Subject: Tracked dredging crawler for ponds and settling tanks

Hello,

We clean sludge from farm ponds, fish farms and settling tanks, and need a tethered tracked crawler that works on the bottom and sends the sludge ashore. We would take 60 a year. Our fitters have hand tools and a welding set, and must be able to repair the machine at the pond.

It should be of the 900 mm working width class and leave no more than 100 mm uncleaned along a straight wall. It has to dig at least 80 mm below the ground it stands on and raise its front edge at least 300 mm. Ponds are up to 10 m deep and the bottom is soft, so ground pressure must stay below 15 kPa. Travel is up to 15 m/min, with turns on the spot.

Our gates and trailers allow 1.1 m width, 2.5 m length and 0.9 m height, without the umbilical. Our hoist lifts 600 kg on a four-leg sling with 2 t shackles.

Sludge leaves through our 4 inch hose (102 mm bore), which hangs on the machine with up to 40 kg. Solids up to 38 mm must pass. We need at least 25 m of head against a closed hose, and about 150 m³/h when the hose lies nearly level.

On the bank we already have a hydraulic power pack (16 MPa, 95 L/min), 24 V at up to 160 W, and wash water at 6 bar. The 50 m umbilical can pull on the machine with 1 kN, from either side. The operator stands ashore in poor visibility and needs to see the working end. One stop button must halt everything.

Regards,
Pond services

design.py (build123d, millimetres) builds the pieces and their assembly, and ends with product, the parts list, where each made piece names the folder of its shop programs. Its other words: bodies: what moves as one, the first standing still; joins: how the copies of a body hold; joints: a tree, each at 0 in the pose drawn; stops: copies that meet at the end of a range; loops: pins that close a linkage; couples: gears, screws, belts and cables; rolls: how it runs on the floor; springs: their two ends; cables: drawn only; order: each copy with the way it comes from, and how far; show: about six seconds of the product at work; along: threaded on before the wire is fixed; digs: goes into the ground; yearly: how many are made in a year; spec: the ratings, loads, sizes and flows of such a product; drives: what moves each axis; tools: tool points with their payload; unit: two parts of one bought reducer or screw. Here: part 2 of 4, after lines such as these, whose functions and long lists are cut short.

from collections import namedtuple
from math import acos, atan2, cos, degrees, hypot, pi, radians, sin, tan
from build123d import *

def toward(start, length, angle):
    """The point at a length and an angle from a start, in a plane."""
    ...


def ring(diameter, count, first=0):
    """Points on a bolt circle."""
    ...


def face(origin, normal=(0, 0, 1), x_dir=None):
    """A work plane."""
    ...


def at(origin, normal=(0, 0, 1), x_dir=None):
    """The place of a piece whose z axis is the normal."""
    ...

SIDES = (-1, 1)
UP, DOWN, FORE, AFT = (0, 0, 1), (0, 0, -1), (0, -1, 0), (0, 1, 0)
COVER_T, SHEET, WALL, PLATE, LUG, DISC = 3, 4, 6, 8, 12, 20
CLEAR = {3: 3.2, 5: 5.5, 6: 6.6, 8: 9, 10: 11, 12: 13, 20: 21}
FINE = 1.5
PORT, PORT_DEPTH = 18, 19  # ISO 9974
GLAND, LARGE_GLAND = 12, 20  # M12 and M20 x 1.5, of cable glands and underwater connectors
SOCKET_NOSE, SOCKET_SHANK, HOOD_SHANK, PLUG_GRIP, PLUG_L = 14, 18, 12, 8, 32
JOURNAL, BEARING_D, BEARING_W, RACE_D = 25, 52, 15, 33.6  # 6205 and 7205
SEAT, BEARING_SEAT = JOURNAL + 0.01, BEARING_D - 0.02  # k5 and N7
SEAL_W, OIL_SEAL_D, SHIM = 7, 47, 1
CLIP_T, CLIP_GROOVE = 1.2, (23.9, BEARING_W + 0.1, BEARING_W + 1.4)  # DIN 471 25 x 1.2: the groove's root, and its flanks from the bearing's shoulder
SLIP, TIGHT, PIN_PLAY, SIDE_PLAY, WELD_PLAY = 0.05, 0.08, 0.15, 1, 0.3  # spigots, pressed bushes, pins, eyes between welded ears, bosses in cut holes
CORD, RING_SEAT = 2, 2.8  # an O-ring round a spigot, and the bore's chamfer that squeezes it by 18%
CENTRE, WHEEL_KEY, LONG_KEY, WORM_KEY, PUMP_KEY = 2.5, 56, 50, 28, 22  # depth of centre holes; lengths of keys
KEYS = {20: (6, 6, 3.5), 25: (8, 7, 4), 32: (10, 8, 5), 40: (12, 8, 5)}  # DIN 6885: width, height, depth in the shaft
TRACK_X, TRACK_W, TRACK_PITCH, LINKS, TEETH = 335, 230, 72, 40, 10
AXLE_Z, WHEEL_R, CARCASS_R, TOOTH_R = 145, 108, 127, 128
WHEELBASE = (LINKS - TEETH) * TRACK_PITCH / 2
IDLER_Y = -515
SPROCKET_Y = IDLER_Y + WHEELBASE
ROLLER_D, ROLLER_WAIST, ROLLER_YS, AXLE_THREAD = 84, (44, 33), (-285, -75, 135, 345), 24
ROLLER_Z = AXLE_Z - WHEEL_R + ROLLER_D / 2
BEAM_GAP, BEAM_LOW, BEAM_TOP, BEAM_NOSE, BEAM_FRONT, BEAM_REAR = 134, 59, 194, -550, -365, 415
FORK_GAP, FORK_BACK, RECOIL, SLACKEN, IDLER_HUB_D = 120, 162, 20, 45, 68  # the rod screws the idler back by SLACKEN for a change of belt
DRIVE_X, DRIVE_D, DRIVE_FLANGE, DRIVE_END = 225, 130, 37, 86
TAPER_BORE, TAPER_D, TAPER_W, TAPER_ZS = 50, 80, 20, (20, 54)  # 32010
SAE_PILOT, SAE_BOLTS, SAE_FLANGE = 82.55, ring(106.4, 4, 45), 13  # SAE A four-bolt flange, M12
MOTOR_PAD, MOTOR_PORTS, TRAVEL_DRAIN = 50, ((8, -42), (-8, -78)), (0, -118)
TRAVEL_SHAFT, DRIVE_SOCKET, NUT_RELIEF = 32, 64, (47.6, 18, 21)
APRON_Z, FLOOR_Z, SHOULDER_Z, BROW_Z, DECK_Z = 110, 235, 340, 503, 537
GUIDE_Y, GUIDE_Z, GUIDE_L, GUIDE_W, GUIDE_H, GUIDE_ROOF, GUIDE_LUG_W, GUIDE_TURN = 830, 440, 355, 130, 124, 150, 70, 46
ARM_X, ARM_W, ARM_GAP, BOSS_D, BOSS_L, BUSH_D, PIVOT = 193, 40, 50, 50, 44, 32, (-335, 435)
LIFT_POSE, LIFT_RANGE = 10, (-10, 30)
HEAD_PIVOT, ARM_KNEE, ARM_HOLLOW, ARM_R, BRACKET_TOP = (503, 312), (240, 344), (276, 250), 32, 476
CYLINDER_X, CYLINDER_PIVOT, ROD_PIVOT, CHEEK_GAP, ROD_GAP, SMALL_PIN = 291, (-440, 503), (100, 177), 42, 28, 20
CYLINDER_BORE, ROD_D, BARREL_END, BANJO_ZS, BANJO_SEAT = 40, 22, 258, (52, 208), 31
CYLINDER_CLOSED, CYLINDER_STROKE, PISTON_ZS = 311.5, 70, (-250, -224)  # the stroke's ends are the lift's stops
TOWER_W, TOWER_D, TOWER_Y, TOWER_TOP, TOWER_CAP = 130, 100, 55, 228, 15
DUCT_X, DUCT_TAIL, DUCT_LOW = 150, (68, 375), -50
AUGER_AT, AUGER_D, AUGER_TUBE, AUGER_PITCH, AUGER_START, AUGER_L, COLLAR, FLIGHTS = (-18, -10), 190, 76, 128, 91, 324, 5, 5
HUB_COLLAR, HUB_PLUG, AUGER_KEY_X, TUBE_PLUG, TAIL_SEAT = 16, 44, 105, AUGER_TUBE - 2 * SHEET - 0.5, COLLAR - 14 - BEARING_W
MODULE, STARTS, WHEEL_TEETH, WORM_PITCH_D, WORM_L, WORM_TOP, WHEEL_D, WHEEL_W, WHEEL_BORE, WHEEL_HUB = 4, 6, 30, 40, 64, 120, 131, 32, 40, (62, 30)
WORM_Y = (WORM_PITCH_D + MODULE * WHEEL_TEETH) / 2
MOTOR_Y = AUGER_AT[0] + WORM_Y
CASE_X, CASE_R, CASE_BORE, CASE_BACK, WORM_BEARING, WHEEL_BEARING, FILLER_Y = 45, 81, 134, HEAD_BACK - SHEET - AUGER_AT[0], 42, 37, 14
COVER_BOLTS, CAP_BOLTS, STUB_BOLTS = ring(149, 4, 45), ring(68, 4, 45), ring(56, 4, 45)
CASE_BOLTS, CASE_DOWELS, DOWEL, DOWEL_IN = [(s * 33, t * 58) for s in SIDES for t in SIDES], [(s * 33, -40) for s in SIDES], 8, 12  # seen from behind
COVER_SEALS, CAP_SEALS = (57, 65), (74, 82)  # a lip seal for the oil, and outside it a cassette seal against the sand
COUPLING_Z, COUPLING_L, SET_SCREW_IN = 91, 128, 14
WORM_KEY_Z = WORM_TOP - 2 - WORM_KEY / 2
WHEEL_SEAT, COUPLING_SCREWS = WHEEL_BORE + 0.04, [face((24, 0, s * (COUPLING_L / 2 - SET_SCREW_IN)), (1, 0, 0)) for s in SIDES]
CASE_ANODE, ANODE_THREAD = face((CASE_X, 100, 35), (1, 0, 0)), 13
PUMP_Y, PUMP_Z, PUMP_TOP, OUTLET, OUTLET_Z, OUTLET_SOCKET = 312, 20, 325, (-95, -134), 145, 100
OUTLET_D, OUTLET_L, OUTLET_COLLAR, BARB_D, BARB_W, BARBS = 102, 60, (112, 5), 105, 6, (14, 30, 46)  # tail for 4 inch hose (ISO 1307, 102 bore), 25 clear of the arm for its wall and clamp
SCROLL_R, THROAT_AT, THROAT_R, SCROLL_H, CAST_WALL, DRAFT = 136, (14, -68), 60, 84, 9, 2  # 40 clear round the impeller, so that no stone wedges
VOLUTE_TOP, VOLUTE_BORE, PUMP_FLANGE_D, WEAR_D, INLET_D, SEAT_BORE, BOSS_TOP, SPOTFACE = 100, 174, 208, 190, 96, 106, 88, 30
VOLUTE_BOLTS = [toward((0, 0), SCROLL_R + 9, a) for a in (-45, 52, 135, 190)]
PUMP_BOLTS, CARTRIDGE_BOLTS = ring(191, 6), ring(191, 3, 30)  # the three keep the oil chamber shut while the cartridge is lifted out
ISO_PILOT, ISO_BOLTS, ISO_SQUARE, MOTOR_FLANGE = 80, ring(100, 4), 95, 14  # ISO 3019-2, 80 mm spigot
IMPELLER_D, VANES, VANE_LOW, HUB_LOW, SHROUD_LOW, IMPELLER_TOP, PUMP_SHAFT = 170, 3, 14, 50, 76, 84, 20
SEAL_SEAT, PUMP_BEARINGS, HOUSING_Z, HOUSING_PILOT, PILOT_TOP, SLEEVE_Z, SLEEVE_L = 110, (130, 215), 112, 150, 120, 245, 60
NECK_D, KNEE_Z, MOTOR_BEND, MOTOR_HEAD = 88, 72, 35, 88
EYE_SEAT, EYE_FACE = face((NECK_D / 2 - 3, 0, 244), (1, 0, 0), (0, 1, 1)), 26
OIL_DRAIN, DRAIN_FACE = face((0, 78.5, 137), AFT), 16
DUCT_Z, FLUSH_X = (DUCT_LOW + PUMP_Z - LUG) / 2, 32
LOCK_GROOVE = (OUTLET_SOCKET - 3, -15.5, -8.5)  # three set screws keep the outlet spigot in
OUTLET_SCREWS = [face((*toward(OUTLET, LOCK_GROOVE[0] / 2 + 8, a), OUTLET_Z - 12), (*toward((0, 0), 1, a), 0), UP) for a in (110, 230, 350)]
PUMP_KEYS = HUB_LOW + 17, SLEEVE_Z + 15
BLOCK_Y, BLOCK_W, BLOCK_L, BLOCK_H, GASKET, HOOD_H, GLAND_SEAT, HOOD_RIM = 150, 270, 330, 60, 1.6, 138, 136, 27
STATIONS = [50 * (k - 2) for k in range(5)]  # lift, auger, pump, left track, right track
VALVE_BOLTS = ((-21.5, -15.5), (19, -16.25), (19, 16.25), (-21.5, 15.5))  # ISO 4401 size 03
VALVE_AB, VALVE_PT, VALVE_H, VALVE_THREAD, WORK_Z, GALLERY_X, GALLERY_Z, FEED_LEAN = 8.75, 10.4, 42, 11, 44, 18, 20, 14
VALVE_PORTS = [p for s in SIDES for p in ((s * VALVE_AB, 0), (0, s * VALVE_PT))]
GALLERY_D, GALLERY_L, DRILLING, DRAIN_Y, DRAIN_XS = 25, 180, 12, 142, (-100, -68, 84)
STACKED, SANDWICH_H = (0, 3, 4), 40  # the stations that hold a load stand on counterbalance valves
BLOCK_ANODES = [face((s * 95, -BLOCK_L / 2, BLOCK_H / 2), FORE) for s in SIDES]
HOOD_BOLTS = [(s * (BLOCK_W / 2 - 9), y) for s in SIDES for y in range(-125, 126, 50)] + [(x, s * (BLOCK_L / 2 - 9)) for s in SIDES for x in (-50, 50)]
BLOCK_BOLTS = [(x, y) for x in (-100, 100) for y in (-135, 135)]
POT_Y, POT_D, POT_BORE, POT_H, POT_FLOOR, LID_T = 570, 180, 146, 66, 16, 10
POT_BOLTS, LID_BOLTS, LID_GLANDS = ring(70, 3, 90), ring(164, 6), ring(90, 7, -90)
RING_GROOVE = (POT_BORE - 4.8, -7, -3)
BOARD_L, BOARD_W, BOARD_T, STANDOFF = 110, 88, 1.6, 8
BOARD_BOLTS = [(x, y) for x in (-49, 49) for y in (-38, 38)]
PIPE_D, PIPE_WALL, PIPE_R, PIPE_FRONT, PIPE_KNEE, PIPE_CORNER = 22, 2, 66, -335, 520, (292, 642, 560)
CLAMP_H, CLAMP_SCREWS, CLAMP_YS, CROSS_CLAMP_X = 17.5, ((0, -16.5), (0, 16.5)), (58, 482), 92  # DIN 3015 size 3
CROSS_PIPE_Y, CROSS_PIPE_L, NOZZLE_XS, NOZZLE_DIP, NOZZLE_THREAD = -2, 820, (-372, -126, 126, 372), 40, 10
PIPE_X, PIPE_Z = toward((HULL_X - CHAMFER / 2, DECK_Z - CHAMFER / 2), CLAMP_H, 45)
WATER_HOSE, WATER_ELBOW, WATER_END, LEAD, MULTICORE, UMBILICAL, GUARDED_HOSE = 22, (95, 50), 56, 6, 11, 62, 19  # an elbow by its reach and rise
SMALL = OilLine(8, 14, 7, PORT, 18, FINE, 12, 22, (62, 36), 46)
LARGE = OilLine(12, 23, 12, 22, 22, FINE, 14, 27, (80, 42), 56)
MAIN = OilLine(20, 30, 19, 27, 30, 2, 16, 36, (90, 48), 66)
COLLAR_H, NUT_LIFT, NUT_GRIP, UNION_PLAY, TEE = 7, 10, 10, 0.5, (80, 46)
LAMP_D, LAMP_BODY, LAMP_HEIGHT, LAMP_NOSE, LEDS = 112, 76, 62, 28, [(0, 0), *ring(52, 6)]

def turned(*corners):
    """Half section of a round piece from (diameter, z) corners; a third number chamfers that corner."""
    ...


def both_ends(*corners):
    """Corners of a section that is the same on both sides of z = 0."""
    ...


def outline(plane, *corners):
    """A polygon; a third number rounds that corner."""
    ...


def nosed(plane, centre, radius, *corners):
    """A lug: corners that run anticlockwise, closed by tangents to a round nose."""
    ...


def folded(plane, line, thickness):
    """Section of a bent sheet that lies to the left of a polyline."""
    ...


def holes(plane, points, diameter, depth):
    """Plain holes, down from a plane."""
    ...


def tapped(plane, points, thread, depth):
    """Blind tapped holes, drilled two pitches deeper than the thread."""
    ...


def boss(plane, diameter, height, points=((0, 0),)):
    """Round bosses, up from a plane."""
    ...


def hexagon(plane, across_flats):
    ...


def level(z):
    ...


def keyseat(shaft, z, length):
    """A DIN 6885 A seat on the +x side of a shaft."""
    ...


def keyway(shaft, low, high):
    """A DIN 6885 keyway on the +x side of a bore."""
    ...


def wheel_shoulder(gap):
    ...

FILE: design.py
def make_gear_case():
    with BuildPart() as case:
        extrude(nosed(Plane.YZ, (0, 0), CASE_R, (CASE_BACK, -CASE_R), (CASE_BACK, CASE_R)), CASE_X, both=True)
        holes(Plane.YZ.offset(CASE_X), [(0, 0)], CASE_BORE, 2 * CASE_X)
        holes(level(CASE_R), [(0, WORM_Y)], BEARING_SEAT, 2 * CASE_R)
        chamfer([e for e in case.edges().filter_by(GeomType.CIRCLE) if e.is_closed], RING_SEAT)
        holes(level(CASE_R), [(0, FILLER_Y)], PORT, 2 * CASE_R)  # oil filler, closed by the compensator, and drain
        for s in SIDES:
            tapped(face((s * CASE_X, 0, 0), (s, 0, 0)), COVER_BOLTS, 6, 15)
            tapped(face((0, WORM_Y, s * CASE_R), (0, 0, s)), CAP_BOLTS, 6, 15)
        back = face((0, CASE_BACK, 0), AFT)
        tapped(back, CASE_BOLTS, 10, 20)
        holes(back, CASE_DOWELS, DOWEL, DOWEL_IN + 1)
        holes(back, CASE_DOWELS, DOWEL - 0.2, DOWEL_IN + 3)
        tapped(CASE_ANODE, [(0, 0)], 8, ANODE_THREAD)
    return case.part


def make_gear_cover():
    """z is measured from the middle of the case; the water presses the seals against their shoulder."""
    seat, end = WHEEL_BEARING + BEARING_W, AUGER_START - HUB_COLLAR - 2
    with BuildPart() as cover:
        revolve(turned((BEARING_SEAT, WHEEL_BEARING, 0.5), (CASE_BORE - SLIP, WHEEL_BEARING, 1), (CASE_BORE - SLIP, CASE_X), (2 * CASE_R, CASE_X), (2 * CASE_R, CASE_X + PLATE, 1),
                       (72, CASE_X + PLATE), (72, end, 1), (OIL_SEAL_D, end, 1), (OIL_SEAL_D, COVER_SEALS[0]), (40, COVER_SEALS[0]), (40, seat), (BEARING_SEAT, seat)))
        holes(level(CASE_X + PLATE), COVER_BOLTS, CLEAR[6], PLATE)
    return cover.part


def worm_cap(shim, *inside):
    """A cap that locates a worm bearing; z is measured from the middle of the case."""
    seat = WORM_BEARING + BEARING_W + shim
    with BuildPart() as cap:
        revolve(turned((42, seat, 0.5), (BEARING_SEAT - SLIP, seat, 0.5), (BEARING_SEAT - SLIP, CASE_R), (80, CASE_R), (80, CASE_R + PLATE, 1), *inside))
        holes(level(CASE_R + PLATE), CAP_BOLTS, CLEAR[6], PLATE)
    return cap.part


def make_seal_cap():
    """The outer seal lies flush, so that no grit settles on it."""
    return worm_cap(0, (OIL_SEAL_D, CASE_R + PLATE, 1), (OIL_SEAL_D, CAP_SEALS[0]), (42, CAP_SEALS[0]))


def make_blind_cap():
    return worm_cap(SHIM, (0, CASE_R + PLATE), (0, CASE_R - 5), (42, CASE_R - 5))


def make_worm():
    seat = WORM_BEARING + BEARING_W + 1
    with BuildPart() as worm:
        revolve(turned((0, -seat), (SEAT, -seat, 1), *both_ends((SEAT, -WORM_BEARING), (31, -WORM_BEARING), (31, -WORM_L / 2), (WORM_PITCH_D, -WORM_L / 2, 2)),
                       (SEAT, seat), (JOURNAL - 0.03, seat + 1), (JOURNAL - 0.03, WORM_TOP, 1), (0, WORM_TOP)))
        keyseat(JOURNAL, WORM_KEY_Z, WORM_KEY)
    return worm.part


def make_worm_wheel():
    hub, half = WHEEL_HUB
    with BuildPart() as wheel:
        revolve(turned(*both_ends((WHEEL_BORE, half, 1), (hub, half, 1), (hub, WHEEL_W / 2), (WHEEL_D, WHEEL_W / 2))))
        Torus(WORM_Y, WORM_PITCH_D / 2 + 0.5, mode=Mode.SUBTRACT)  # throat
        keyway(WHEEL_BORE, -half, half)
    return wheel.part


def wheel_shaft_blank(stock=0):
    """The stock is left on the ground seats and seal tracks."""
    end, step, half, journal, seat = AUGER_START + HUB_PLUG - 3, WHEEL_BEARING - 2, WHEEL_HUB[1], SEAT + stock, WHEEL_SEAT + stock
    with BuildPart() as blank:
        revolve(turned((0, CENTRE - end), (2 * CENTRE, -end), (journal, -end, 1 + stock / 2), (journal, -WHEEL_BEARING), (32, -WHEEL_BEARING), (32, -step), (46, -step), (46, -half), (seat, -half),
                       (seat, step, 1 + stock / 2), (32, step), (32, WHEEL_BEARING), (journal, WHEEL_BEARING), (journal, end, 1 + stock / 2), (2 * CENTRE, end), (0, end - CENTRE)))
    return blank.part


def make_wheel_shaft():
    blank = wheel_shaft_blank()
    with BuildPart() as shaft:
        add(blank)
        keyseat(WHEEL_BORE, 0, WHEEL_KEY)
        for s in SIDES:
            keyseat(JOURNAL, s * AUGER_KEY_X, LONG_KEY)
    return shaft.part


def make_auger_coupling():
    """Two hubs, two spiders and a spacer, which take up 1 mm of offset and 1.8 degrees between motor and worm."""
    with BuildPart() as coupling:
        revolve(turned(*both_ends((30, 29), (JOURNAL + 0.02, 29), (JOURNAL + 0.02, COUPLING_L / 2, 1), (48, COUPLING_L / 2, 1), (48, 36), (65, 36, 1), (65, 29), (62, 29), (62, 9), (65, 9))))
        keyway(JOURNAL, -COUPLING_L / 2, COUPLING_L / 2)
        for seat in COUPLING_SCREWS:
            holes(seat, [(0, 0)], 6, 12)
    return coupling.part


# ---------------------------------------------------------------- slurry pump

def scroll(wall, low, high, edge):
    """The volute's outside, or with a wall its waterway: a concentric casing that opens into the throat, drafted from the parting."""
    with BuildPart() as body:
        with BuildSketch(level(SCROLL_H / 2)) as plan:
            Circle(SCROLL_R - wall)
            SlotCenterPoint([(a + b) / 2 for a, b in zip(THROAT_AT, OUTLET)], OUTLET, 2 * (THROAT_R - wall))
            fillet([v for v in plan.vertices() if v.X < THROAT_AT[0] + THROAT_R and abs(hypot(v.X, v.Y) - SCROLL_R + wall) < 0.01], 6 + wall)
        extrude(plan.sketch, high - SCROLL_H / 2, taper=DRAFT)
        extrude(-plan.sketch.face(), SCROLL_H / 2 - low, taper=DRAFT)
        fillet(body.edges().group_by(Axis.Z)[-1] + body.edges().group_by(Axis.Z)[0], edge)
    return body.part


def post(spot, diameter, parting, end):
    """A round boss that is drafted from the parting to its end."""
    height = abs(end - parting)
    with Locations(face((*spot, parting), UP if end > parting else DOWN)):
        Cone(diameter / 2, diameter / 2 - height * tan(radians(DRAFT)), height, align=(Align.CENTER, Align.CENTER, Align.MIN))


def volute_outside(stock=0):
    parting, casing = SCROLL_H / 2, scroll(0, -3, SCROLL_H, 16)
    with BuildPart() as body:
        add(casing)
        post((0, 0), PUMP_FLANGE_D + 4, parting, VOLUTE_TOP + stock)
        post(OUTLET, 2 * THROAT_R - 1, parting, OUTLET_Z + stock)
        post([0.64 * v for v in OUTLET], 56, parting, VOLUTE_TOP - 2)  # webs from the flange to the outlet and to one of the bosses
        post([0.81 * v for v in VOLUTE_BOLTS[2]], 42, parting, BOSS_TOP - 1)
        for spot in VOLUTE_BOLTS:
            post(spot, 32, parting, BOSS_TOP + stock)
            post(spot, 32, parting, 2)  # short of the seat, so that the screws press the sealing rim
    return body.part


def volute_waterway():
    passage = scroll(CAST_WALL, LUG, SCROLL_H - CAST_WALL, 7)
    with BuildPart() as waterway:
        add(passage)
        post(OUTLET, OUTLET_SOCKET - 3, SCROLL_H / 2, OUTLET_Z + 25)
    return waterway.part


def make_volute():
    outside, waterway = volute_outside(), volute_waterway()
    with BuildPart() as volute:
        add(outside)
        with Locations((SCROLL_R, 0, SCROLL_H / 2)):  # pad of the gate
            Box(PLATE, 35, LUG, align=(Align.MAX, Align.CENTER, Align.MIN))
        add(waterway, mode=Mode.SUBTRACT)
        split(bisect_by=Plane.XY)
        holes(level(VOLUTE_TOP), [(0, 0)], VOLUTE_BORE, VOLUTE_TOP)
        holes(level(SHEET), [(0, 0)], WEAR_D + 1, SHEET)
        chamfer([e for e in volute.edges().filter_by(GeomType.CIRCLE) if abs(2 * e.radius - VOLUTE_BORE) < 0.01 and round(e.arc_center.Z) in (SHEET, VOLUTE_TOP)], RING_SEAT)
        holes(level(OUTLET_Z), [OUTLET], OUTLET_SOCKET, 25)
        holes(level(VOLUTE_TOP), VOLUTE_BOLTS, SPOTFACE, VOLUTE_TOP - BOSS_TOP)
        holes(level(BOSS_TOP), VOLUTE_BOLTS, CLEAR[10], BOSS_TOP)
        tapped(level(VOLUTE_TOP), PUMP_BOLTS, 8, 16)
        for seat in OUTLET_SCREWS:
            holes(seat.offset(1), [(0, 0)], 6, 10)
    return volute.part


def make_wear_plate():
    with BuildPart() as plate:
        revolve(turned((INLET_D, -5), (SEAT_BORE, -5, 1), (SEAT_BORE, 0), (WEAR_D, 0), (WEAR_D, SHEET), (VOLUTE_BORE - 0.15, SHEET), (VOLUTE_BORE - 0.15, VANE_LOW - 1, 1), (INLET_D, VANE_LOW - 1, 3)))
    return plate.part


def make_outlet_spigot():
    barbs = [corner for z in BARBS for corner in ((OUTLET_D, z), (BARB_D, z), (BARB_D, z + BARB_W), (OUTLET_D, z + BARB_W))][:-1]
    fit, bore, (root, low, high) = OUTLET_SOCKET + TIGHT, OUTLET_SOCKET - 8, LOCK_GROOVE
    with BuildPart() as spigot:
        revolve(turned((bore, -24), (fit, -24, 1), (fit, low), (root, low), (root, high), (fit, high), (fit, 0), (OUTLET_COLLAR[0], 0), OUTLET_COLLAR, (OUTLET_D, OUTLET_COLLAR[1]), *barbs,
                       (OUTLET_D - 1, OUTLET_L), (bore, OUTLET_L, 1)))
    return spigot.part


def impeller_casting(stock=0):
    """Back shroud, hub and backward-curved vanes, for turning clockwise as seen from the motor."""
    with BuildPart() as vane:
        with BuildSketch(face((0, 0, SHROUD_LOW), DOWN)):
            with BuildLine(mode=Mode.PRIVATE) as camber:
                ThreePointArc(toward((0, 0), 38, 0), toward((0, 0), 58, -48), toward((0, 0), IMPELLER_D / 2 - 9, -85))
            SlotArc(camber.line.edge(), 11)
        extrude(amount=SHROUD_LOW - VANE_LOW + stock, taper=DRAFT)
    rim = IMPELLER_D + 2 * stock
    with BuildPart() as casting:
        revolve(turned((0, HUB_LOW - stock), (40 - stock / 4, HUB_LOW - stock), (46.5, SHROUD_LOW), (rim, SHROUD_LOW), (rim + stock / 3, IMPELLER_TOP + stock), (0, IMPELLER_TOP + stock)))
        with PolarLocations(0, VANES):
            add(vane.part)
        fillet([e for e in casting.edges().filter_by_position(Axis.Z, SHROUD_LOW - 0.1, SHROUD_LOW + 0.1) if e.length < 2 * IMPELLER_D], 3)
    return casting.part


def make_impeller():
    casting = impeller_casting()
    with BuildPart() as impeller:
        add(casting)
        holes(level(IMPELLER_TOP), [(0, 0)], PUMP_SHAFT, IMPELLER_TOP - HUB_LOW)
        keyway(PUMP_SHAFT, HUB_LOW, IMPELLER_TOP)
    return impeller.part


def make_seal_plate():
    low, bearing, top = IMPELLER_TOP + 8, PUMP_BEARINGS[0], PUMP_BEARINGS[0] + BEARING_W
    with BuildPart() as plate:
        revolve(turned((56, low, 1), (VOLUTE_BORE - 0.15, low, 1), (VOLUTE_BORE - 0.15, VOLUTE_TOP), (PUMP_FLANGE_D, VOLUTE_TOP), (PUMP_FLANGE_D, HOUSING_Z),
                       (HOUSING_PILOT - SLIP, HOUSING_Z), (HOUSING_PILOT - SLIP, PILOT_TOP - 1, 1), (76, PILOT_TOP - 1), (76, top, 1), (BEARING_SEAT, top, 0.5), (BEARING_SEAT, bearing),
                       (36, bearing), (36, SEAL_SEAT + 8), (40, SEAL_SEAT + 8), (40, SEAL_SEAT, 1), (56, SEAL_SEAT)))
        holes(level(HOUSING_Z), PUMP_BOLTS, CLEAR[8], HOUSING_Z - VOLUTE_TOP)
        holes(level(HOUSING_Z), CARTRIDGE_BOLTS, 6, HOUSING_Z - VOLUTE_TOP)
    return plate.part


def housing_skin():
    """Corners of the bearing housing's cast outside: the oil chamber's cone, the neck and the flare under the motor."""
    return (164, HOUSING_Z + MOTOR_FLANGE + 4), (156, 150), (NECK_D, 228), (NECK_D, 290), (122, PUMP_TOP - MOTOR_FLANGE)


def housing_chamber():
    """Corners of the cored oil chamber, downward."""
    return (66, PUMP_BEARINGS[1] - 2), (138, 147), (144, PILOT_TOP)


def square_flange():
    """Trims the round top of the bearing housing to the motor's square flange."""
    with BuildSketch(level(285)) as waste:
        Circle(ISO_SQUARE)
        Rectangle(ISO_SQUARE, ISO_SQUARE, rotation=45, mode=Mode.SUBTRACT)
    extrude(waste.sketch, 50, mode=Mode.SUBTRACT)


def make_bearing_housing():
    back, seat = HOUSING_Z + MOTOR_FLANGE, PUMP_BEARINGS[1] + BEARING_W + SHIM
    with BuildPart() as housing:
        revolve(turned((HOUSING_PILOT, HOUSING_Z, RING_SEAT), (PUMP_FLANGE_D, HOUSING_Z), (PUMP_FLANGE_D, back), (164, back), *housing_skin(), (122, PUMP_TOP), (ISO_PILOT, PUMP_TOP, RING_SEAT),
                       (ISO_PILOT, PUMP_TOP - 12), (46, PUMP_TOP - 12), (46, seat), (BEARING_SEAT, seat), (BEARING_SEAT, housing_chamber()[0][1]), *housing_chamber(), (HOUSING_PILOT, PILOT_TOP)))
        square_flange()
        holes(level(back), PUMP_BOLTS, CLEAR[8], MOTOR_FLANGE)
        holes(level(back), CARTRIDGE_BOLTS, CLEAR[6], MOTOR_FLANGE)
        holes(level(PUMP_TOP), ISO_BOLTS, 8, 40)
        holes(EYE_SEAT.offset(5), [(0, 0)], EYE_FACE, 5)
        holes(EYE_SEAT, [(0, 0)], 10, NECK_D / 2)  # oil filler, closed by the eye that lifts the pump alone
        holes(OIL_DRAIN.offset(5), [(0, 0)], DRAIN_FACE, 5)
        holes(OIL_DRAIN, [(0, 0)], 10, 18)
    return housing.part


def make_pump_shaft():
    low, lower, upper, top = HUB_LOW + 1, PUMP_BEARINGS[0] + BEARING_W, PUMP_BEARINGS[1], SLEEVE_Z + 29
    with BuildPart() as shaft:
        revolve(turned((0, low), (PUMP_SHAFT - 0.03, low, 0.5), (PUMP_SHAFT - 0.03, IMPELLER_TOP + SHIM), (SEAT, IMPELLER_TOP + SHIM, 0.5), (SEAT, lower), (31, lower), (31, upper), (SEAT, upper),
                       (SEAT, SLEEVE_Z, 0.5), (PUMP_SHAFT - 0.1, SLEEVE_Z), (PUMP_SHAFT - 0.1, top, 1.5), (2 * CENTRE, top), (0, top - CENTRE)))
        tapped(face((0, 0, low), DOWN), [(0, 0)], 8, 20)
        for z in PUMP_KEYS:
            keyseat(PUMP_SHAFT, z, PUMP_KEY)
    return shaft.part


def make_pump_coupling():
    """Set on the motor's shaft, and sliding on the pump's key."""
    with BuildPart() as sleeve:
        revolve(turned((PUMP_SHAFT, 0, 0.5), (38, 0, 1), (38, SLEEVE_L, 1), (PUMP_SHAFT, SLEEVE_L, 0.5)))
        keyway(PUMP_SHAFT, 0, SLEEVE_L)
        holes(Plane.YZ.offset(19), [(0, SLEEVE_L - SET_SCREW_IN)], 6, 19)  # set screw over the key
    return sleeve.part


# ---------------------------------------------------------------- valve block and junction pot

def feed_drillings():
    """Mouths of the slanted P and T drillings, which lean apart to their galleries."""
    return [face((0, y - s * VALVE_PT, BLOCK_H), (-s * sin(radians(FEED_LEAN)), 0, cos(radians(FEED_LEAN)))) for y in STATIONS for s in SIDES]


def gallery_mouth(side):
    """The P gallery opens to the rear, the T gallery to the front."""
    return face((side * GALLERY_X, -side * BLOCK_L / 2, GALLERY_Z), (0, -side, 0), (-side, 0, 3))


def gallery_tail(side):
    """The plugged, narrower end beyond the pump's station."""
    return face((side * GALLERY_X, side * BLOCK_L / 2, GALLERY_Z), (0, side, 0))


def make_manifold():
    top, rear = level(BLOCK_H), face((0, BLOCK_L / 2, WORK_Z), AFT)
    with BuildPart() as block:
        Box(BLOCK_W, BLOCK_L, BLOCK_H, align=(Align.CENTER, Align.CENTER, Align.MIN))
        for s in SIDES:
            side = face((s * BLOCK_W / 2, 0, WORK_Z), (s, 0, 0))
            tapped(side, [(y, 0) for y in (*STATIONS, DRAIN_Y) if y], PORT, PORT_DEPTH)  # A and B ports, and the travel motors' drains
            holes(side, [(0, 0)], LARGE.port, PORT_DEPTH)  # those of the pump
            holes(side, [(0, 0)], LARGE.port - FINE, PORT_DEPTH + 2 * FINE)
            holes(side, [(y, 0) for y in STATIONS], DRILLING, BLOCK_W / 2 - VALVE_AB)
            holes(top, [(s * VALVE_AB, y) for y in STATIONS], 7, BLOCK_H - WORK_Z)
            holes(side, [(DRAIN_Y, 0)], DRILLING, BLOCK_W / 2)  # the drain gallery, which has its own line ashore
            holes(gallery_mouth(s), [(0, 0)], MAIN.port, PORT_DEPTH)
            holes(gallery_mouth(s), [(0, 0)], GALLERY_D, GALLERY_L)
            holes(gallery_tail(s), [(0, 0)], PORT, PORT_DEPTH)
            holes(gallery_tail(s), [(0, 0)], PORT - FINE, BLOCK_L - GALLERY_L)
        tapped(rear, [(x, 0) for x in DRAIN_XS], PORT, PORT_DEPTH)
        for mouth in feed_drillings():
            holes(mouth.offset(1), [(0, 0)], 7, BLOCK_H - GALLERY_Z + 1)
            with Locations(mouth.offset(GALLERY_Z - BLOCK_H)):
                Cone(0, 3.5, 2, align=(Align.CENTER, Align.CENTER, Align.MAX), mode=Mode.SUBTRACT)
        for seat in BLOCK_ANODES:
            tapped(seat, [(0, 0)], 8, ANODE_THREAD)
        tapped(top, [(x, y + station) for station in STATIONS for x, y in VALVE_BOLTS], 5, VALVE_THREAD)
        tapped(top, HOOD_BOLTS, 6, 14)
        tapped(face((0, 0, 0), DOWN), BLOCK_BOLTS, 10, 20)
    return block.part


def hood_dome(wall, low):
    """The hood's drafted outside, or with a wall the room in it."""
    spread = 2 * (WALL - wall - HOOD_RIM - low * tan(radians(DRAFT)))
    with BuildPart() as dome:
        with BuildSketch(level(low)):
            RectangleRounded(BLOCK_W + spread, BLOCK_L + spread, 22 - wall - low * tan(radians(DRAFT)))
        extrude(amount=HOOD_H - wall - low, taper=DRAFT)
        fillet(dome.edges().group_by(Axis.Z)[-1], 14 - wall)
    return dome.part


def hood_room(stock):
    """The room in the hood, less the boss under the socket."""
    dome, thick = hood_dome(WALL, -stock), turned((0, GLAND_SEAT - 10), (36, GLAND_SEAT - 10), (64, HOOD_H - WALL), (0, HOOD_H - WALL))
    with BuildPart() as room:
        add(dome)
        revolve(thick, mode=Mode.SUBTRACT)
    return room.part


def hood_casting(stock=0):
    outside, room = hood_dome(0, 0), hood_room(stock)
    spread = 2 * stock * tan(radians(DRAFT))
    with BuildPart() as hood:
        with BuildSketch(level(-stock)):
            RectangleRounded(BLOCK_W + spread, BLOCK_L + spread, 16)
        extrude(amount=LUG + stock, taper=DRAFT)
        add(outside)
        fillet(hood.faces().filter_by(Plane.XY).sort_by(Axis.Z)[1].inner_wires()[0].edges(), 4)
        add(room, mode=Mode.SUBTRACT)
    return hood.part


def make_valve_hood():
    casting = hood_casting()
    with BuildPart() as hood:
        add(casting)
        holes(level(LUG), HOOD_BOLTS, CLEAR[6], LUG)
        holes(level(HOOD_H), [(0, 0)], SPOTFACE, HOOD_H - GLAND_SEAT)
        holes(level(GLAND_SEAT), [(0, 0)], LARGE_GLAND, LUG)
    return hood.part


def make_hood_gasket():
    """2 mm sheet, which the hood squeezes to GASKET."""
    with BuildPart() as gasket:
        with BuildSketch():
            RectangleRounded(BLOCK_W, BLOCK_L, 16)
            RectangleRounded(BLOCK_W - 2 * HOOD_RIM, BLOCK_L - 2 * HOOD_RIM, 16, mode=Mode.SUBTRACT)
        extrude(amount=2)
        holes(level(2), HOOD_BOLTS, CLEAR[6], 2)
    return gasket.part


def make_junction_pot():
    with BuildPart() as pot:
        revolve(turned((0, 0), (POT_D, 0, 1), (POT_D, POT_H, 1), (POT_BORE, POT_H, 1), (POT_BORE, POT_FLOOR), (0, POT_FLOOR)))
        tapped(level(POT_H), LID_BOLTS, 6, 14)
        tapped(level(POT_FLOOR), BOARD_BOLTS, 3, 8)
        tapped(face((0, 0, 0), DOWN, (-1, 0, 0)), POT_BOLTS, 6, 10)
    return pot.part


def make_junction_lid():
    plug, (root, low, high) = POT_BORE - 0.1, RING_GROOVE
    with BuildPart() as lid:
        revolve(turned((0, 0), (126, 0), (126, -11), (plug, -11, 1), (plug, low), (root, low), (root, high), (plug, high), (plug, 0), (POT_D, 0), (POT_D, LID_T, 1), (0, LID_T)))
        holes(level(LID_T), LID_BOLTS, CLEAR[6], LID_T)
        holes(level(LID_T), LID_GLANDS, GLAND, LID_T)
        holes(level(LID_T), LID_GLANDS[::4], LARGE_GLAND, LID_T)
    return lid.part


def make_driver_board():
    with BuildPart() as board:
        Box(BOARD_L, BOARD_W, BOARD_T, align=(Align.CENTER, Align.CENTER, Align.MIN))
        holes(level(BOARD_T), BOARD_BOLTS, CLEAR[3], BOARD_T)
    return board.part


# ---------------------------------------------------------------- flushing pipes

def deck_pipe_corners():
    return (PIPE_X, PIPE_FRONT, PIPE_Z), (PIPE_X, PIPE_KNEE, PIPE_Z), PIPE_CORNER, (14, *PIPE_CORNER[1:])


def make_right_deck_pipe():
    with BuildPart() as pipe:
        with BuildLine() as path:
            FilletPolyline(*deck_pipe_corners(), radius=PIPE_R)
        with BuildSketch(face(deck_pipe_corners()[0], AFT)):
            Circle(PIPE_D / 2)
            Circle(PIPE_D / 2 - PIPE_WALL, mode=Mode.SUBTRACT)
        sweep(path=path.line)
    return pipe.part


def make_left_deck_pipe():
    right = make_right_deck_pipe()
    with BuildPart() as pipe:
        mirror(right, Plane.YZ)
    return pipe.part


def make_cross_pipe():
    with BuildPart() as pipe:
        with BuildSketch(Plane.YZ):
            Circle(PIPE_D / 2)
            Circle(PIPE_D / 2 - PIPE_WALL, mode=Mode.SUBTRACT)
        extrude(amount=CROSS_PIPE_L / 2, both=True)
        holes(level(PIPE_D / 2), [(x, 0) for x in NOZZLE_XS], 10, PIPE_D / 2)
    return pipe.part


def make_nozzle_stub():
    with BuildPart() as stub:
        revolve(turned((6, -3), (9.8, -3, 0.5), (9.8, 0), (18, 0), (18, 24, 0.5), (6, 24)))
        tapped(level(24), [(0, 0)], 10, NOZZLE_THREAD + 3)
    return stub.part


# ---------------------------------------------------------------- standard parts

CAP_HEAD, HEX_KEY, SPANNER = {3: 5.5, 5: 8.5, 6: 10, 8: 13, 10: 16, 12: 18}, {3: 2.5, 5: 4, 6: 5, 8: 6, 10: 8, 12: 10}, {8: 13, 10: 16, 20: 30}


def cap_screw(d, length):
    with BuildPart() as screw:
        revolve(turned((0, -length), (d, -length, 0.6), (d, 0), (CAP_HEAD[d], 0), (CAP_HEAD[d], d, d / 10), (0, d)))
        extrude(hexagon(level(d), HEX_KEY[d]), -0.55 * d, mode=Mode.SUBTRACT)
    return screw.part


def button_screw(length):
    with BuildPart() as screw:
        revolve(turned((0, -length), (8, -length, 0.6), (8, 0), (14, 0), (14, 0.7), (11.4, 2.7), (5.6, 4.4), (0, 4.4)))
        extrude(hexagon(level(4.4), 5), -2.6, mode=Mode.SUBTRACT)
    return screw.part


def hexagon_bolt(length):
    with BuildPart() as bolt:
        revolve(turned((0, -length), (8, -length, 0.6), (8, 0), (0, 0)))
        extrude(hexagon(Plane.XY, SPANNER[8]), 5.3)
    return bolt.part


def nut(d, height):
    with BuildPart() as part:
        extrude(hexagon(Plane.XY, SPANNER[d]), height)
        Hole(d / 2)
    return part.part


def rod(d, length):
    with BuildPart() as part:
        revolve(turned((0, -length), (d, -length, d / 10), (d, 0, d / 10), (0, 0)))
    return part.part


def annulus(bore, outside, width):
    """Bearing rings, seals and washers."""
    with BuildPart() as part:
        revolve(turned((bore, 0), (outside, 0), (outside, width), (bore, width)))
    return part.part


def thrust_ring(fit):
    with BuildPart() as part:
        revolve(turned((fit, 0), (RACE_D + 6, 0), (RACE_D + 6, BEARING_W / 2), (RACE_D, BEARING_W / 2), (RACE_D, BEARING_W), (fit, BEARING_W)))
    return part.part


def key(shaft, length):
    width, height, depth = KEYS[shaft]
    with BuildPart() as part:
        with BuildSketch(face((shaft / 2 - depth, 0, 0), (1, 0, 0))):
            SlotOverall(length, width, rotation=90)
        extrude(amount=height)
    return part.part


def make_circlip():
    bore = CLIP_GROOVE[0] / 2
    with BuildPart() as clip:
        with BuildSketch():
            with Locations((-0.7, 0)):
                Circle(bore + 2.3)
            with PolarLocations(bore + 2.2, 2, -17, 68):  # lugs for the pliers
                Circle(2.1)
                Circle(1, mode=Mode.SUBTRACT)
            Circle(bore, mode=Mode.SUBTRACT)
            Rectangle(JOURNAL, 4.4, align=(Align.MIN, Align.CENTER), mode=Mode.SUBTRACT)
        extrude(amount=CLIP_T)
    return clip.part


def make_locknut():
    with BuildPart() as locknut:
        revolve(turned((TAPER_BORE, -11), (70, -11), (70, -2), (61, 0), (TAPER_BORE, 0)))
        with PolarLocations(35, 4):
            Box(5, 6, 30, mode=Mode.SUBTRACT)
    return locknut.part


def make_gland():
    with BuildPart() as gland:
        revolve(turned((0, -8), (GLAND, -8), (GLAND, 5.5), (16.7, 5.5), (16.7, 16), (GLAND, 22), (0, 22)))
        extrude(hexagon(Plane.XY, 15), 3.5)
        Hole(3.5)
    return gland.part


def make_large_gland():
    with BuildPart() as gland:
        revolve(turned((0, -9), (LARGE_GLAND, -9), (LARGE_GLAND, 8), (25, 8), (25, 19), (18, 26), (0, 26)))
        extrude(hexagon(Plane.XY, 24), 5)
        Hole(6.5)
    return gland.part


def socket(thread, shank=SOCKET_SHANK):
    """An underwater feed-through, screwed into a wall, with a keyed face at each end, or with leads moulded into a short shank."""
    with BuildPart() as part:
        revolve(turned((0, -shank), (thread, -shank, 1), (thread, SOCKET_NOSE, 1), (0, SOCKET_NOSE)))
        extrude(hexagon(Plane.XY, thread + 4), 4)
    return part.part


def cable_plug(thread):
    """Moulded on its cable, with a locking sleeve."""
    with BuildPart() as part:
        revolve(turned((thread, 0), (thread + 5, 0, 1), (thread + 5, 14, 1), (thread + 1, 14), (thread - 2, PLUG_L), (0, PLUG_L), (0, PLUG_GRIP), (thread, PLUG_GRIP)))
    return part.part


def make_anode():
    with BuildPart() as anode:
        revolve(turned((0, -10), (8, -10, 0.6), (8, 0), (40, 0), (36, 24, 3), (0, 24)))
    return anode.part


def make_compensator():
    """A sprung diaphragm, open to the water behind, keeps the oil 0.2 bar above it."""
    with BuildPart() as part:
        revolve(turned((0, -12), (PORT, -12, 1), (PORT, 8), (44, 8, 2), (44, 34, 3), (0, 34)))
        extrude(hexagon(Plane.XY, 24), 8)
        holes(level(34), ring(24, 4), 3, 3)
    return part.part


def make_drain_plug():
    with BuildPart() as plug:
        revolve(turned((0, -8), (10, -8, 0.6), (10, 0), (14, 0), (14, 3, 0.5), (0, 3)))
        extrude(hexagon(level(3), 5), -5, mode=Mode.SUBTRACT)
    return plug.part


def spigot_ring(bore):
    """An O-ring; it lies half a cord inside the face that closes over it."""
    with BuildPart() as seal:
        Torus((bore + CORD) / 2, CORD / 2)
    return seal.part


def make_lamp_nut():
    with BuildPart() as part:
        extrude(hexagon(Plane.XY, SPANNER[10]), 8.4)
        revolve(turned((0, 8.4), (15, 8.4), (12.8, 11.4), (0, 11.4)))
        Hole(5)
    return part.part


def make_standoff():
    with BuildPart() as standoff:
        extrude(hexagon(Plane.XY, 5.5), STANDOFF)
        boss(level(-6), 3, 6)
        holes(level(STANDOFF), [(0, 0)], 3, 6)
    return standoff.part


def make_lid_ring():
    with BuildPart() as seal:
        Torus(POT_BORE / 2 - 1.2, 1.5)
    return seal.part


def make_lifting_eye():
    with BuildPart() as eye:
        revolve(turned((0, -17), (10, -17, 0.6), (10, 0), (24, 0), (20, 7), (0, 7)))
        with Locations((0, 0, 23)):
            Torus(17.5, 4, rotation=(90, 0, 0))
    return eye.part


def make_clamp_half():
    with BuildPart() as half:
        Box(30, 48, CLAMP_H - 0.3, align=(Align.CENTER, Align.CENTER, Align.MIN))
        fillet(half.edges().filter_by(Axis.Z), 3)
        holes(Plane.YZ.offset(15), [(0, CLAMP_H)], PIPE_D, 30)
        holes(level(CLAMP_H), CLAMP_SCREWS, CLEAR[6], CLAMP_H)
    return half.part


def make_clamp_plate():
    with BuildPart() as plate:
        with BuildSketch():
            RectangleRounded(28, 48, 5)
        extrude(amount=3)
        holes(level(3), CLAMP_SCREWS, CLEAR[6], 3)
    return plate.part

# ---------------------------------------------------------------- hose fittings

def adapter(size, thread, shank):
    """A straight fitting whose cone takes a swivel nut; its shank goes into a port, or through a wall to a second cone."""
    with BuildPart() as part:
        extrude(hexagon(Plane.XY, size.spanner), COLLAR_H)
        revolve(turned((0, -shank), (thread, -shank, 1), (thread, 0), (0, 0)))
        revolve(turned((0, COLLAR_H), (size.nut, COLLAR_H), (size.nut, NUT_LIFT + NUT_GRIP, 1), (0, NUT_LIFT + NUT_GRIP)))
        Hole(size.bore / 2)
    return part.part


def port_adapter(size):
    return adapter(size, size.port, size.stud)


def wall_union(size):
    return adapter(size, size.nut, WALL + NUT_LIFT + NUT_GRIP)


def union_nut(size):
    with BuildPart() as part:
        extrude(hexagon(Plane.XY, size.spanner), COLLAR_H)
        Hole(size.nut / 2)
    return part.part


def swivel_nut(size):
    """The nut turns on its hose end, which is aimed first and then drawn onto the cone."""
    extrude(hexagon(Plane.XY, size.spanner), 14)
    holes(level(NUT_GRIP), [(0, 0)], size.nut, NUT_GRIP)


def ferrule(mouth, hose, length):
    """A crimped sleeve that ends at the mouth."""
    boss(mouth.offset(-length), hose + 5, length)
    holes(mouth, [(0, 0)], hose + 1, 3)


def hose_elbow(size):
    reach, rise = size.elbow
    with BuildPart() as elbow:
        with BuildLine() as path:
            FilletPolyline((0, 0, 13), (0, 0, rise), (reach - 4, 0, rise), radius=size.hose + 2)
        with BuildSketch(level(13)):
            Circle(size.bore / 2 + 2.5)
        sweep(path=path.line)
        swivel_nut(size)
        ferrule(face((reach, 0, rise), (1, 0, 0)), size.hose, reach - size.hose - 12)
        with BuildLine() as way:
            FilletPolyline((0, 0, 0), (0, 0, rise), (reach, 0, rise), radius=size.hose + 2)
        with BuildSketch():
            Circle(size.bore / 2)
        sweep(path=way.line, mode=Mode.SUBTRACT)
    return elbow.part


def hose_end(size):
    with BuildPart() as end:
        swivel_nut(size)
        boss(level(14), size.bore + 6, 10)
        ferrule(level(size.end), size.hose, size.end - 18)
        Hole(size.bore / 2)
    return end.part


def make_hose_tee():
    reach, rise = TEE
    with BuildPart() as tee:
        boss(Plane.XY, 15, rise)
        swivel_nut(SMALL)
        boss(face((5 - reach, 0, rise), (1, 0, 0)), 13, 2 * reach - 10)
        with Locations((0, 0, rise)):
            Box(22, 19, 19)
        for s in SIDES:
            extrude(hexagon(face((s * 20, 0, rise), (s, 0, 0)), 20), 16)
            ferrule(face((s * reach, 0, rise), (s, 0, 0)), SMALL.hose, 36)
        holes(face((reach, 0, rise), (1, 0, 0)), [(0, 0)], 8, 2 * reach)
        holes(level(rise), [(0, 0)], SMALL.bore, rise)
    return tee.part


def make_banjo():
    mouth = face((SMALL.elbow[0], 0, 10), (1, 0, 0))
    with BuildPart() as banjo:
        revolve(turned((0, -9), (14, -9), (14, 0), (25, 0, 2), (25, 18, 2), (0, 18)))
        extrude(hexagon(level(18), 19), 7)
        boss(mouth.offset(-SMALL.elbow[0]), 11, 40)
        ferrule(mouth, SMALL.hose, 32)
        holes(mouth, [(0, 0)], 6, SMALL.elbow[0])
        holes(level(14), [(0, 0)], 7, 23)
    return banjo.part


def make_port_plug():
    with BuildPart() as plug:
        revolve(turned((0, -12), (PORT, -12, 1), (PORT, 0), (23, 0), (23, 4, 1), (0, 4)))
        extrude(hexagon(level(4), 8), -7, mode=Mode.SUBTRACT)
    return plug.part


def pipe_socket(end):
    """A compression nut that grips 26 mm of a pipe which stops at the plane."""
    boss(end.offset(-4), PIPE_D + 4, 16)
    extrude(hexagon(end.offset(12), 30), 14)
    holes(end.offset(26), [(0, 0)], PIPE_D, 26)


def make_pipe_coupling():
    with BuildPart() as coupling:
        pipe_socket(face((0, 0, 0), DOWN))
        extrude(hexagon(level(4), 27), 10)
        ferrule(level(WATER_END), WATER_HOSE, WATER_END - 14)
        Hole(6.5)
    return coupling.part


def make_pipe_elbow():
    reach, rise = WATER_ELBOW
    with BuildPart() as elbow:
        pipe_socket(face((0, 0, 0), DOWN))
        ferrule(face((reach, 0, rise), (1, 0, 0)), WATER_HOSE, 48)
        with BuildLine() as path:
            FilletPolyline((0, 0, 0), (0, 0, rise), (reach - 3, 0, rise), radius=24)
        for radius, mode in ((8.5, Mode.ADD), (6.5, Mode.SUBTRACT)):
            with BuildSketch():
                Circle(radius)
            sweep(path=path.line, mode=mode)
    return elbow.part


def make_pipe_tee():
    stop = deck_pipe_corners()[-1][0]
    with BuildPart() as tee:
        Box(20, 27, 27)
        for s in SIDES:
            pipe_socket(face((s * stop, 0, 0), (s, 0, 0)))
        boss(Plane.XY, 18, 30)
        ferrule(level(WATER_END), WATER_HOSE, 34)
        holes(Plane.YZ.offset(stop), [(0, 0)], 18, 2 * stop)
        holes(level(WATER_END), [(0, 0)], 13, WATER_END)
    return tee.part


def make_nozzle():
    with BuildPart() as nozzle:
        revolve(turned((0, -NOZZLE_THREAD), (10, -NOZZLE_THREAD, 0.5), (10, 0), (13, 0), (13, 14), (8, 24), (0, 24)))
        extrude(hexagon(Plane.XY, 16), 8)
        Hole(1.5)
    return nozzle.part


# ---------------------------------------------------------------- bought units

def belt_station(link):
    """The place of a link on the line between the wheel centres, with z pointing out of the belt."""
    run, half = WHEELBASE / TRACK_PITCH, link % (LINKS / 2)
    return Rot(180 * (link >= LINKS / 2), 0, 0) * Pos(0, min(half, run) * TRACK_PITCH - WHEELBASE / 2, 0) * Rot(-360 / TEETH * max(half - run, 0), 0, 0)


def make_track_belt():
    """Steel cores lie between the sprocket windows, each under a pair of chevrons and over a pair of guide horns."""
    edge, apex, sweep_back, lug = TRACK_W / 2 - 1, 56, 30, 44
    with BuildPart() as link:
        front = ((9, (sweep_back - lug) / 2), (apex, -(sweep_back + lug) / 2), (edge, (sweep_back - lug) / 2))
        extrude(outline(level(CARCASS_R - 7), *front, *[(x, y + lug) for x, y in reversed(front)]), AXLE_Z - CARCASS_R + 7, taper=16)
        extrude(outline(Plane.YZ, (-50, 0), (50, 0), (50, AXLE_Z - 7), (12, AXLE_Z), (-12, AXLE_Z), (-50, AXLE_Z - 7)), edge, mode=Mode.INTERSECT)
        extrude(outline(Plane.XZ, (14, WHEEL_R + 2), (17, WHEEL_R - 18), (24, WHEEL_R - 18), (28, WHEEL_R + 2)), 10, both=True)
        mirror(about=Plane.YZ)
    with BuildPart() as belt:
        with BuildSketch(Plane.YZ):
            SlotCenterToCenter(WHEELBASE, 2 * CARCASS_R)
            SlotCenterToCenter(WHEELBASE, 2 * WHEEL_R, mode=Mode.SUBTRACT)
        extrude(amount=TRACK_W / 2, both=True)
        with Locations(*[belt_station(k) for k in range(LINKS)]), Locations((0, 0, WHEEL_R)):
            Box(DISC + 4, 48, 50, mode=Mode.SUBTRACT)
        with Locations(*[belt_station(k + 0.5) for k in range(LINKS)]):
            add(link.part)
    return belt.part


def orbital_motor(length, shaft):
    """The flange lies on z = 0 and the body below it."""
    with BuildPart() as motor:
        with BuildSketch():
            RectangleRounded(100, 100, 14)
        extrude(amount=-SAE_FLANGE)
        revolve(turned((0, 6), (SAE_PILOT - SLIP, 6, 1), (SAE_PILOT - SLIP, 0), (78, -SAE_FLANGE), (78, -26), (82, -32), (82, -87), (79, -87), (79, -90), (88, -90, 1),
                       (88, 18 - length), (85, 17 - length), (88, 16 - length), (88, -length, 3), (0, -length)))
        with Locations((0, 0, sum(z for _, z in MOTOR_PORTS) / 2)):
            Box(MOTOR_PAD, 54, 64, align=(Align.MIN, Align.CENTER, Align.CENTER))
        for point in (*ring(66, 7), (0, 0)):
            extrude(hexagon(face((*point, -length), DOWN), 14), 7)
        holes(Plane.XY, SAE_BOLTS, 13.5, SAE_FLANGE)
        holes(Plane.YZ.offset(MOTOR_PAD), MOTOR_PORTS, PORT, PORT_DEPTH)
        holes(level(6), [(0, 0)], shaft + SLIP, 30)
        holes(level(-18), [(0, 0)], shaft + 9, 6)  # the shaft's own thrust bearing
    return motor.part


def make_travel_motor():
    case, pad = orbital_motor(178, TRAVEL_SHAFT), Plane.YZ.offset(MOTOR_PAD)
    with BuildPart() as motor:
        add(case)
        boss(pad.offset(-10), 26, 10, [TRAVEL_DRAIN])
        holes(pad, [TRAVEL_DRAIN], PORT, PORT_DEPTH)
    return motor.part


def make_auger_motor():
    case = orbital_motor(158, JOURNAL)
    with BuildPart() as motor:
        add(case)
        boss(AUGER_DRAIN.offset(-10), 26, 10)
        holes(AUGER_DRAIN, [(0, 0)], PORT, PORT_DEPTH)
    return motor.part


def motor_shaft(d, low, high, key_length):
    fitted = key(d, key_length)
    with BuildPart() as shaft:
        revolve(turned((0, low), (d + 8, low), (d + 8, low + 5.8), (d, low + 5.8), (d, high, 1), (0, high)))
        with Locations((0, 0, high - 3 - key_length / 2)):
            add(fitted)
        tapped(level(high), [(0, 0)], 8, 20)
    return shaft.part


AUGER_DRAIN = face((0, -46, -60), FORE)
BENT_HEAD = Plane(Pos(0, 0, KNEE_Z) * Rot(0, 0, 45) * Rot(0, MOTOR_BEND, 0))
PISTON_PORTS, PISTON_DRAIN = ((2, 18), (-2, -18)), face((-27, -27, KNEE_Z - 2), (-1, -1, 0), UP)


def make_piston_motor():
    """The flange lies on z = 0; the cylinder block leans away from the shaft."""
    with BuildPart() as motor:
        with BuildSketch():
            RectangleRounded(ISO_SQUARE, ISO_SQUARE, 12, rotation=45)
        extrude(amount=MOTOR_FLANGE)
        revolve(turned((0, -10), (ISO_PILOT - SLIP, -10, 1), (ISO_PILOT - SLIP, MOTOR_FLANGE + 4), (73, 24), (73, KNEE_Z), (0, KNEE_Z)))
        with Locations((0, 0, KNEE_Z)):
            Sphere(36)
        with BuildSketch(BENT_HEAD.offset(4)):
            RectangleRounded(56, 54, 17)
        extrude(amount=MOTOR_HEAD - 34)
        with BuildSketch(BENT_HEAD.offset(MOTOR_HEAD)):
            RectangleRounded(58, 62, 6)
        extrude(amount=-30)
        boss(BENT_HEAD.offset(MOTOR_HEAD), 10, 5, [(s * 22, s * 21) for s in SIDES])
        front, flank = (Plane(BENT_HEAD.location * at(spot, normal)) for spot, normal in (((-28, 0, MOTOR_HEAD - 15), (-1, 0, 0)), ((0, -31, MOTOR_HEAD - 15), FORE)))
        with BuildSketch(front):  # pad of the type plate
            with Locations((0, 36)):
                RectangleRounded(20, 34, 3)
        extrude(amount=3)
        boss(front, 18, 5)  # plugs of the gauge ports
        extrude(hexagon(front.offset(5), 8), -4, mode=Mode.SUBTRACT)
        extrude(hexagon(flank.shift_origin(flank.from_local_coords((18, 0, 0))), 13), 6)
        boss(PISTON_DRAIN.offset(-10), 26, 10)
        holes(PISTON_DRAIN, [(0, 0)], PORT, PORT_DEPTH)
        holes(BENT_HEAD.offset(MOTOR_HEAD), PISTON_PORTS, LARGE.port, PORT_DEPTH)
        holes(level(MOTOR_FLANGE), ISO_BOLTS, CLEAR[8], MOTOR_FLANGE)
        holes(level(20), [(0, 0)], PUMP_SHAFT + SLIP, 30)
        holes(level(20), [(0, 0)], PUMP_SHAFT + 9, 6)
    return motor.part


def make_cylinder_barrel():
    """The pin lies along x and the barrel along z, with the ports toward +y."""
    with BuildPart() as barrel:
        revolve(turned((0, 30), (50, 30, 2), (50, BARREL_END - 14), (53, BARREL_END - 14, 1), (53, BARREL_END, 1), (0, BARREL_END)))
        extrude(nosed(Plane.YZ, (0, 0), 21, (21, 31), (-21, 31)), 8, both=True)
        Cylinder(14, CHEEK_GAP - 2 * SIDE_PLAY, rotation=(0, 90, 0))
        for z in BANJO_ZS:
            boss(face((0, 0, z), AFT), 24, BANJO_SEAT)
            holes(face((0, BANJO_SEAT, z), AFT), [(0, 0)], 14, BANJO_SEAT)
        holes(level(BARREL_END - 30), [(0, 0)], 30, BARREL_END - 72)  # inside the stop tubes
        holes(level(CYLINDER_CLOSED + CYLINDER_STROKE + PISTON_ZS[1]), [(0, 0)], CYLINDER_BORE, CYLINDER_STROKE + PISTON_ZS[1] - PISTON_ZS[0])
        holes(level(BARREL_END), [(0, 0)], ROD_D + SLIP, 30)
        holes(Plane.YZ.offset(CHEEK_GAP / 2), [(0, 0)], SMALL_PIN, CHEEK_GAP)
    return barrel.part


def make_cylinder_rod():
    with BuildPart() as piston:
        revolve(turned((0, PISTON_ZS[0]), *[(CYLINDER_BORE - SLIP, z) for z in PISTON_ZS], (ROD_D, PISTON_ZS[1]), (ROD_D, -44), (27, -44, 1), (27, -12), (0, -12)))
        Cylinder(18, ROD_GAP - 2 * SIDE_PLAY, rotation=(0, 90, 0))
        holes(Plane.YZ.offset(ROD_GAP / 2), [(0, 0)], SMALL_PIN, ROD_GAP)
    return piston.part


def solenoid_valve(sides):
    with BuildPart() as valve:
        Box(70, 46, VALVE_H, align=(Align.CENTER, Align.CENTER, Align.MIN))
        for s in sides:
            boss(face((s * 35, 0, 24), (s, 0, 0)), 44, 54)
            boss(face((s * 35, 0, 24), (s, 0, 0)), 26, 68)
            with Locations((s * 56, 0, 56)):  # EN 175301 plug
                Box(28, 28, 30)
        holes(level(VALVE_H), VALVE_BOLTS, CLEAR[5], VALVE_H)
        holes(level(12), VALVE_PORTS, 7, 12)
    return valve.part


def make_holding_valve():
    """A sandwich plate with a seated counterbalance cartridge in each of A and B."""
    with BuildPart() as valve:
        Box(100, 46, SANDWICH_H, align=(Align.CENTER, Align.CENTER, Align.MIN))
        for s in SIDES:
            end = face((s * 50, 0, SANDWICH_H / 2), (s, 0, 0))
            extrude(hexagon(end, 22), 24)
            boss(end, 12, 42)
        holes(level(SANDWICH_H), VALVE_BOLTS, CLEAR[5], SANDWICH_H)
        holes(level(SANDWICH_H), VALVE_PORTS, 7, SANDWICH_H)
    return valve.part


def make_lamp_body():
    """The pivot lies along x, and the lamp shines along z."""
    with BuildPart() as body:
        revolve(turned((0, -62), (16, -62, 2), (16, -46), (50, -46, 3), (54, -34), (LAMP_BODY - 6, -34, 3), (LAMP_BODY, LAMP_NOSE - 14), (LAMP_D, LAMP_NOSE - 14, 2),
                       (LAMP_D, LAMP_NOSE, 4), (84, LAMP_NOSE, 2), (84, LAMP_NOSE - 9), (0, LAMP_NOSE - 9)))
        Cylinder(8, LAMP_BODY + 4, rotation=(0, 90, 0))
        boss(level(LAMP_NOSE - 17), 8, 3, ring(98, 8, 22.5))
    return body.part


def make_lamp_face():
    with BuildPart() as mask:
        boss(level(LAMP_NOSE - 8), 84, 3)
        holes(level(LAMP_NOSE), LEDS, 17, 8)
    return mask.part


def make_lamp_lenses():
    with BuildPart() as lenses:
        boss(level(LAMP_NOSE - 9), 84, 1)
        boss(level(LAMP_NOSE - 8), 17, 5, LEDS)
    return lenses.part


def make_lamp_stirrup():
    half = LAMP_BODY / 2 + 2 + SHEET
    with BuildPart() as stirrup:
        extrude(folded(Plane.XZ, ((-half, LAMP_HEIGHT + 10), (-half, 0), (half, 0), (half, LAMP_HEIGHT + 10)), SHEET), 5, both=True)
        boss(level(-18), 10, 18)
    return stirrup.part


def make_camera():
    with BuildPart() as camera:
        revolve(turned((0, -SOCKET_SHANK), (GLAND, -SOCKET_SHANK, 1), (GLAND, 0), (24, 0), (24, 8), (0, 8)))
        with Locations((0, 0, 14)):
            Sphere(13)
        boss(face((0, 0, 14), FORE), 15, 15)
        holes(face((0, -15, 14), FORE), [(0, 0)], 11, 1)
    return camera.part


RADIO_W, RADIO_D, RADIO_H, RADIO_RAILS = 220, 130, 108, ((-58, 130), (58, 176))


def make_radio_case():
    half = RADIO_W / 2
    with BuildPart() as case:
        extrude(outline(Plane.XZ, (18 - half, 0, 8), (half - 18, 0, 8), (half, 58, 20), (half, RADIO_H), (-half, RADIO_H), (-half, 58, 20)), RADIO_D / 2, both=True)
        chamfer(case.edges().group_by(Axis.Y)[0] + case.edges().group_by(Axis.Y)[-1], 3)
        with Locations((0, 0, 62)):
            Box(RADIO_W - 12, RADIO_D + 5, 6)
    return case.part


def make_radio_panel():
    with BuildPart() as panel:
        with Locations((0, 0, RADIO_H)):
            Box(RADIO_W - 8, RADIO_D - 8, 4, align=(Align.CENTER, Align.CENTER, Align.MIN))
    return panel.part


def make_radio_guard():
    (front, low), (back, high) = RADIO_RAILS
    with BuildPart() as guard:
        extrude(outline(Plane.YZ, (front + 4, 84, 10), (back + 12, 84, 10), (back + 14, high + 20, 18), (front - 14, low + 22, 18)), 10, both=True)
        extrude(outline(Plane.YZ, (front + 16, 106, 8), (back - 12, 106, 8), (back - 12, high - 10, 8), (front + 14, low + 8, 8)), 10, both=True, mode=Mode.SUBTRACT)
        fillet(guard.edges().group_by(Axis.X)[0] + guard.edges().group_by(Axis.X)[-1], 4)
    return guard.part


def radio_control(base, height):
    with BuildPart() as control:
        revolve(turned((0, 0), (base, 0), (base, height / 6), (base / 4, height / 2), (base / 2, 0.6 * height), (base / 2, height, 2), (0, height)))
    return control.part


def make_radio_strap():
    with BuildPart() as strap:
        extrude(outline(level(64), (0, -52), (54, -46, 20), (54, 14, 20), (0, 22)), 19)
        extrude(outline(level(64), (3, -49), (51, -43, 17), (51, 11, 17), (3, 19)), 19, mode=Mode.SUBTRACT)
    return strap.part


# ---------------------------------------------------------------- places

RIGHT, LEFT = (1, 0, 0), (-1, 0, 0)
HEAD = Pos(0, *PIVOT) * Rot(-LIFT_POSE, 0, 0) * Pos(0, -HEAD_PIVOT[0], -HEAD_PIVOT[1])
PUMP, GEAR = HEAD * Pos(0, PUMP_Y, PUMP_Z), HEAD * Pos(0, *AUGER_AT)
WORM, WHEEL, CASE_FOOT = GEAR * Pos(0, WORM_Y, 0), GEAR * at((0, 0, 0), RIGHT), GEAR * at((0, CASE_BACK, 0), AFT)
PUMP_MOTOR, AUGER_MOTOR = PUMP * Pos(0, 0, PUMP_TOP), HEAD * at((0, MOTOR_Y, TOWER_TOP), DOWN)
COUPLING = WORM * Pos(0, 0, COUPLING_Z + COUPLING_L / 2)
AUGERS = [GEAR * at((0, 0, 0), (s, 0, 0)) for s in SIDES]
WORM_ENDS = [WORM * at((0, 0, 0), (0, 0, s)) for s in SIDES]
GUIDE = Pos(0, GUIDE_Y, GUIDE_Z) * Rot(0, 0, -GUIDE_TURN)
DRIVES = [at((s * DRIVE_X, SPROCKET_Y, AXLE_Z), (s, 0, 0), FORE) for s in SIDES]
ROLLERS = [(s * TRACK_X, y, ROLLER_Z) for s in SIDES for y in ROLLER_YS]
IDLERS = [(s * TRACK_X, IDLER_Y, AXLE_Z) for s in SIDES]
WHEEL_ENDS = [(at(centre, (s, 0, 0)), FORK_GAP if centre in IDLERS else BEAM_GAP) for centre in ROLLERS + IDLERS for s in SIDES]
TENSIONERS = [at((s * TRACK_X, 0, AXLE_Z), AFT) for s in SIDES]
PIVOTS = [*[at((s * ARM_X, *PIVOT), (-s, 0, 0)) for s in SIDES], at((0, GUIDE_Y, GUIDE_Z + SHEET / 2), UP, FORE)]
BEARINGS = [*[end * Pos(0, 0, wheel_shoulder(gap)) for end, gap in WHEEL_ENDS], *[end * Pos(0, 0, WHEEL_BEARING) for end in AUGERS],
            *[end * Pos(0, 0, AUGER_START + AUGER_L + TAIL_SEAT) for end in AUGERS]]
THRUST_BEARINGS = [*[end * Pos(0, 0, WORM_BEARING) for end in WORM_ENDS], PUMP * at((0, 0, PUMP_BEARINGS[0] + BEARING_W), DOWN), PUMP * Pos(0, 0, PUMP_BEARINGS[1])]
DUCT_PORTS = [HEAD * at((s * FLUSH_X, DUCT_TAIL[1], DUCT_Z), AFT) for s in SIDES]
BLOCK, POT = Pos(0, BLOCK_Y, FLOOR_Z + SHEET), Pos(0, POT_Y, FLOOR_Z + SHEET)
HOOD, LID, BOARD = BLOCK * Pos(0, 0, BLOCK_H + GASKET), POT * Pos(0, 0, POT_H), POT * Pos(0, 0, POT_FLOOR + STANDOFF)
SANDWICHES = [BLOCK * Pos(0, STATIONS[k], BLOCK_H) for k in STACKED]
VALVES = [BLOCK * Pos(0, y, BLOCK_H + SANDWICH_H * (k in STACKED)) for k, y in enumerate(STATIONS)]
ANODES = [*[BLOCK * seat.location for seat in BLOCK_ANODES], GEAR * CASE_ANODE.location]
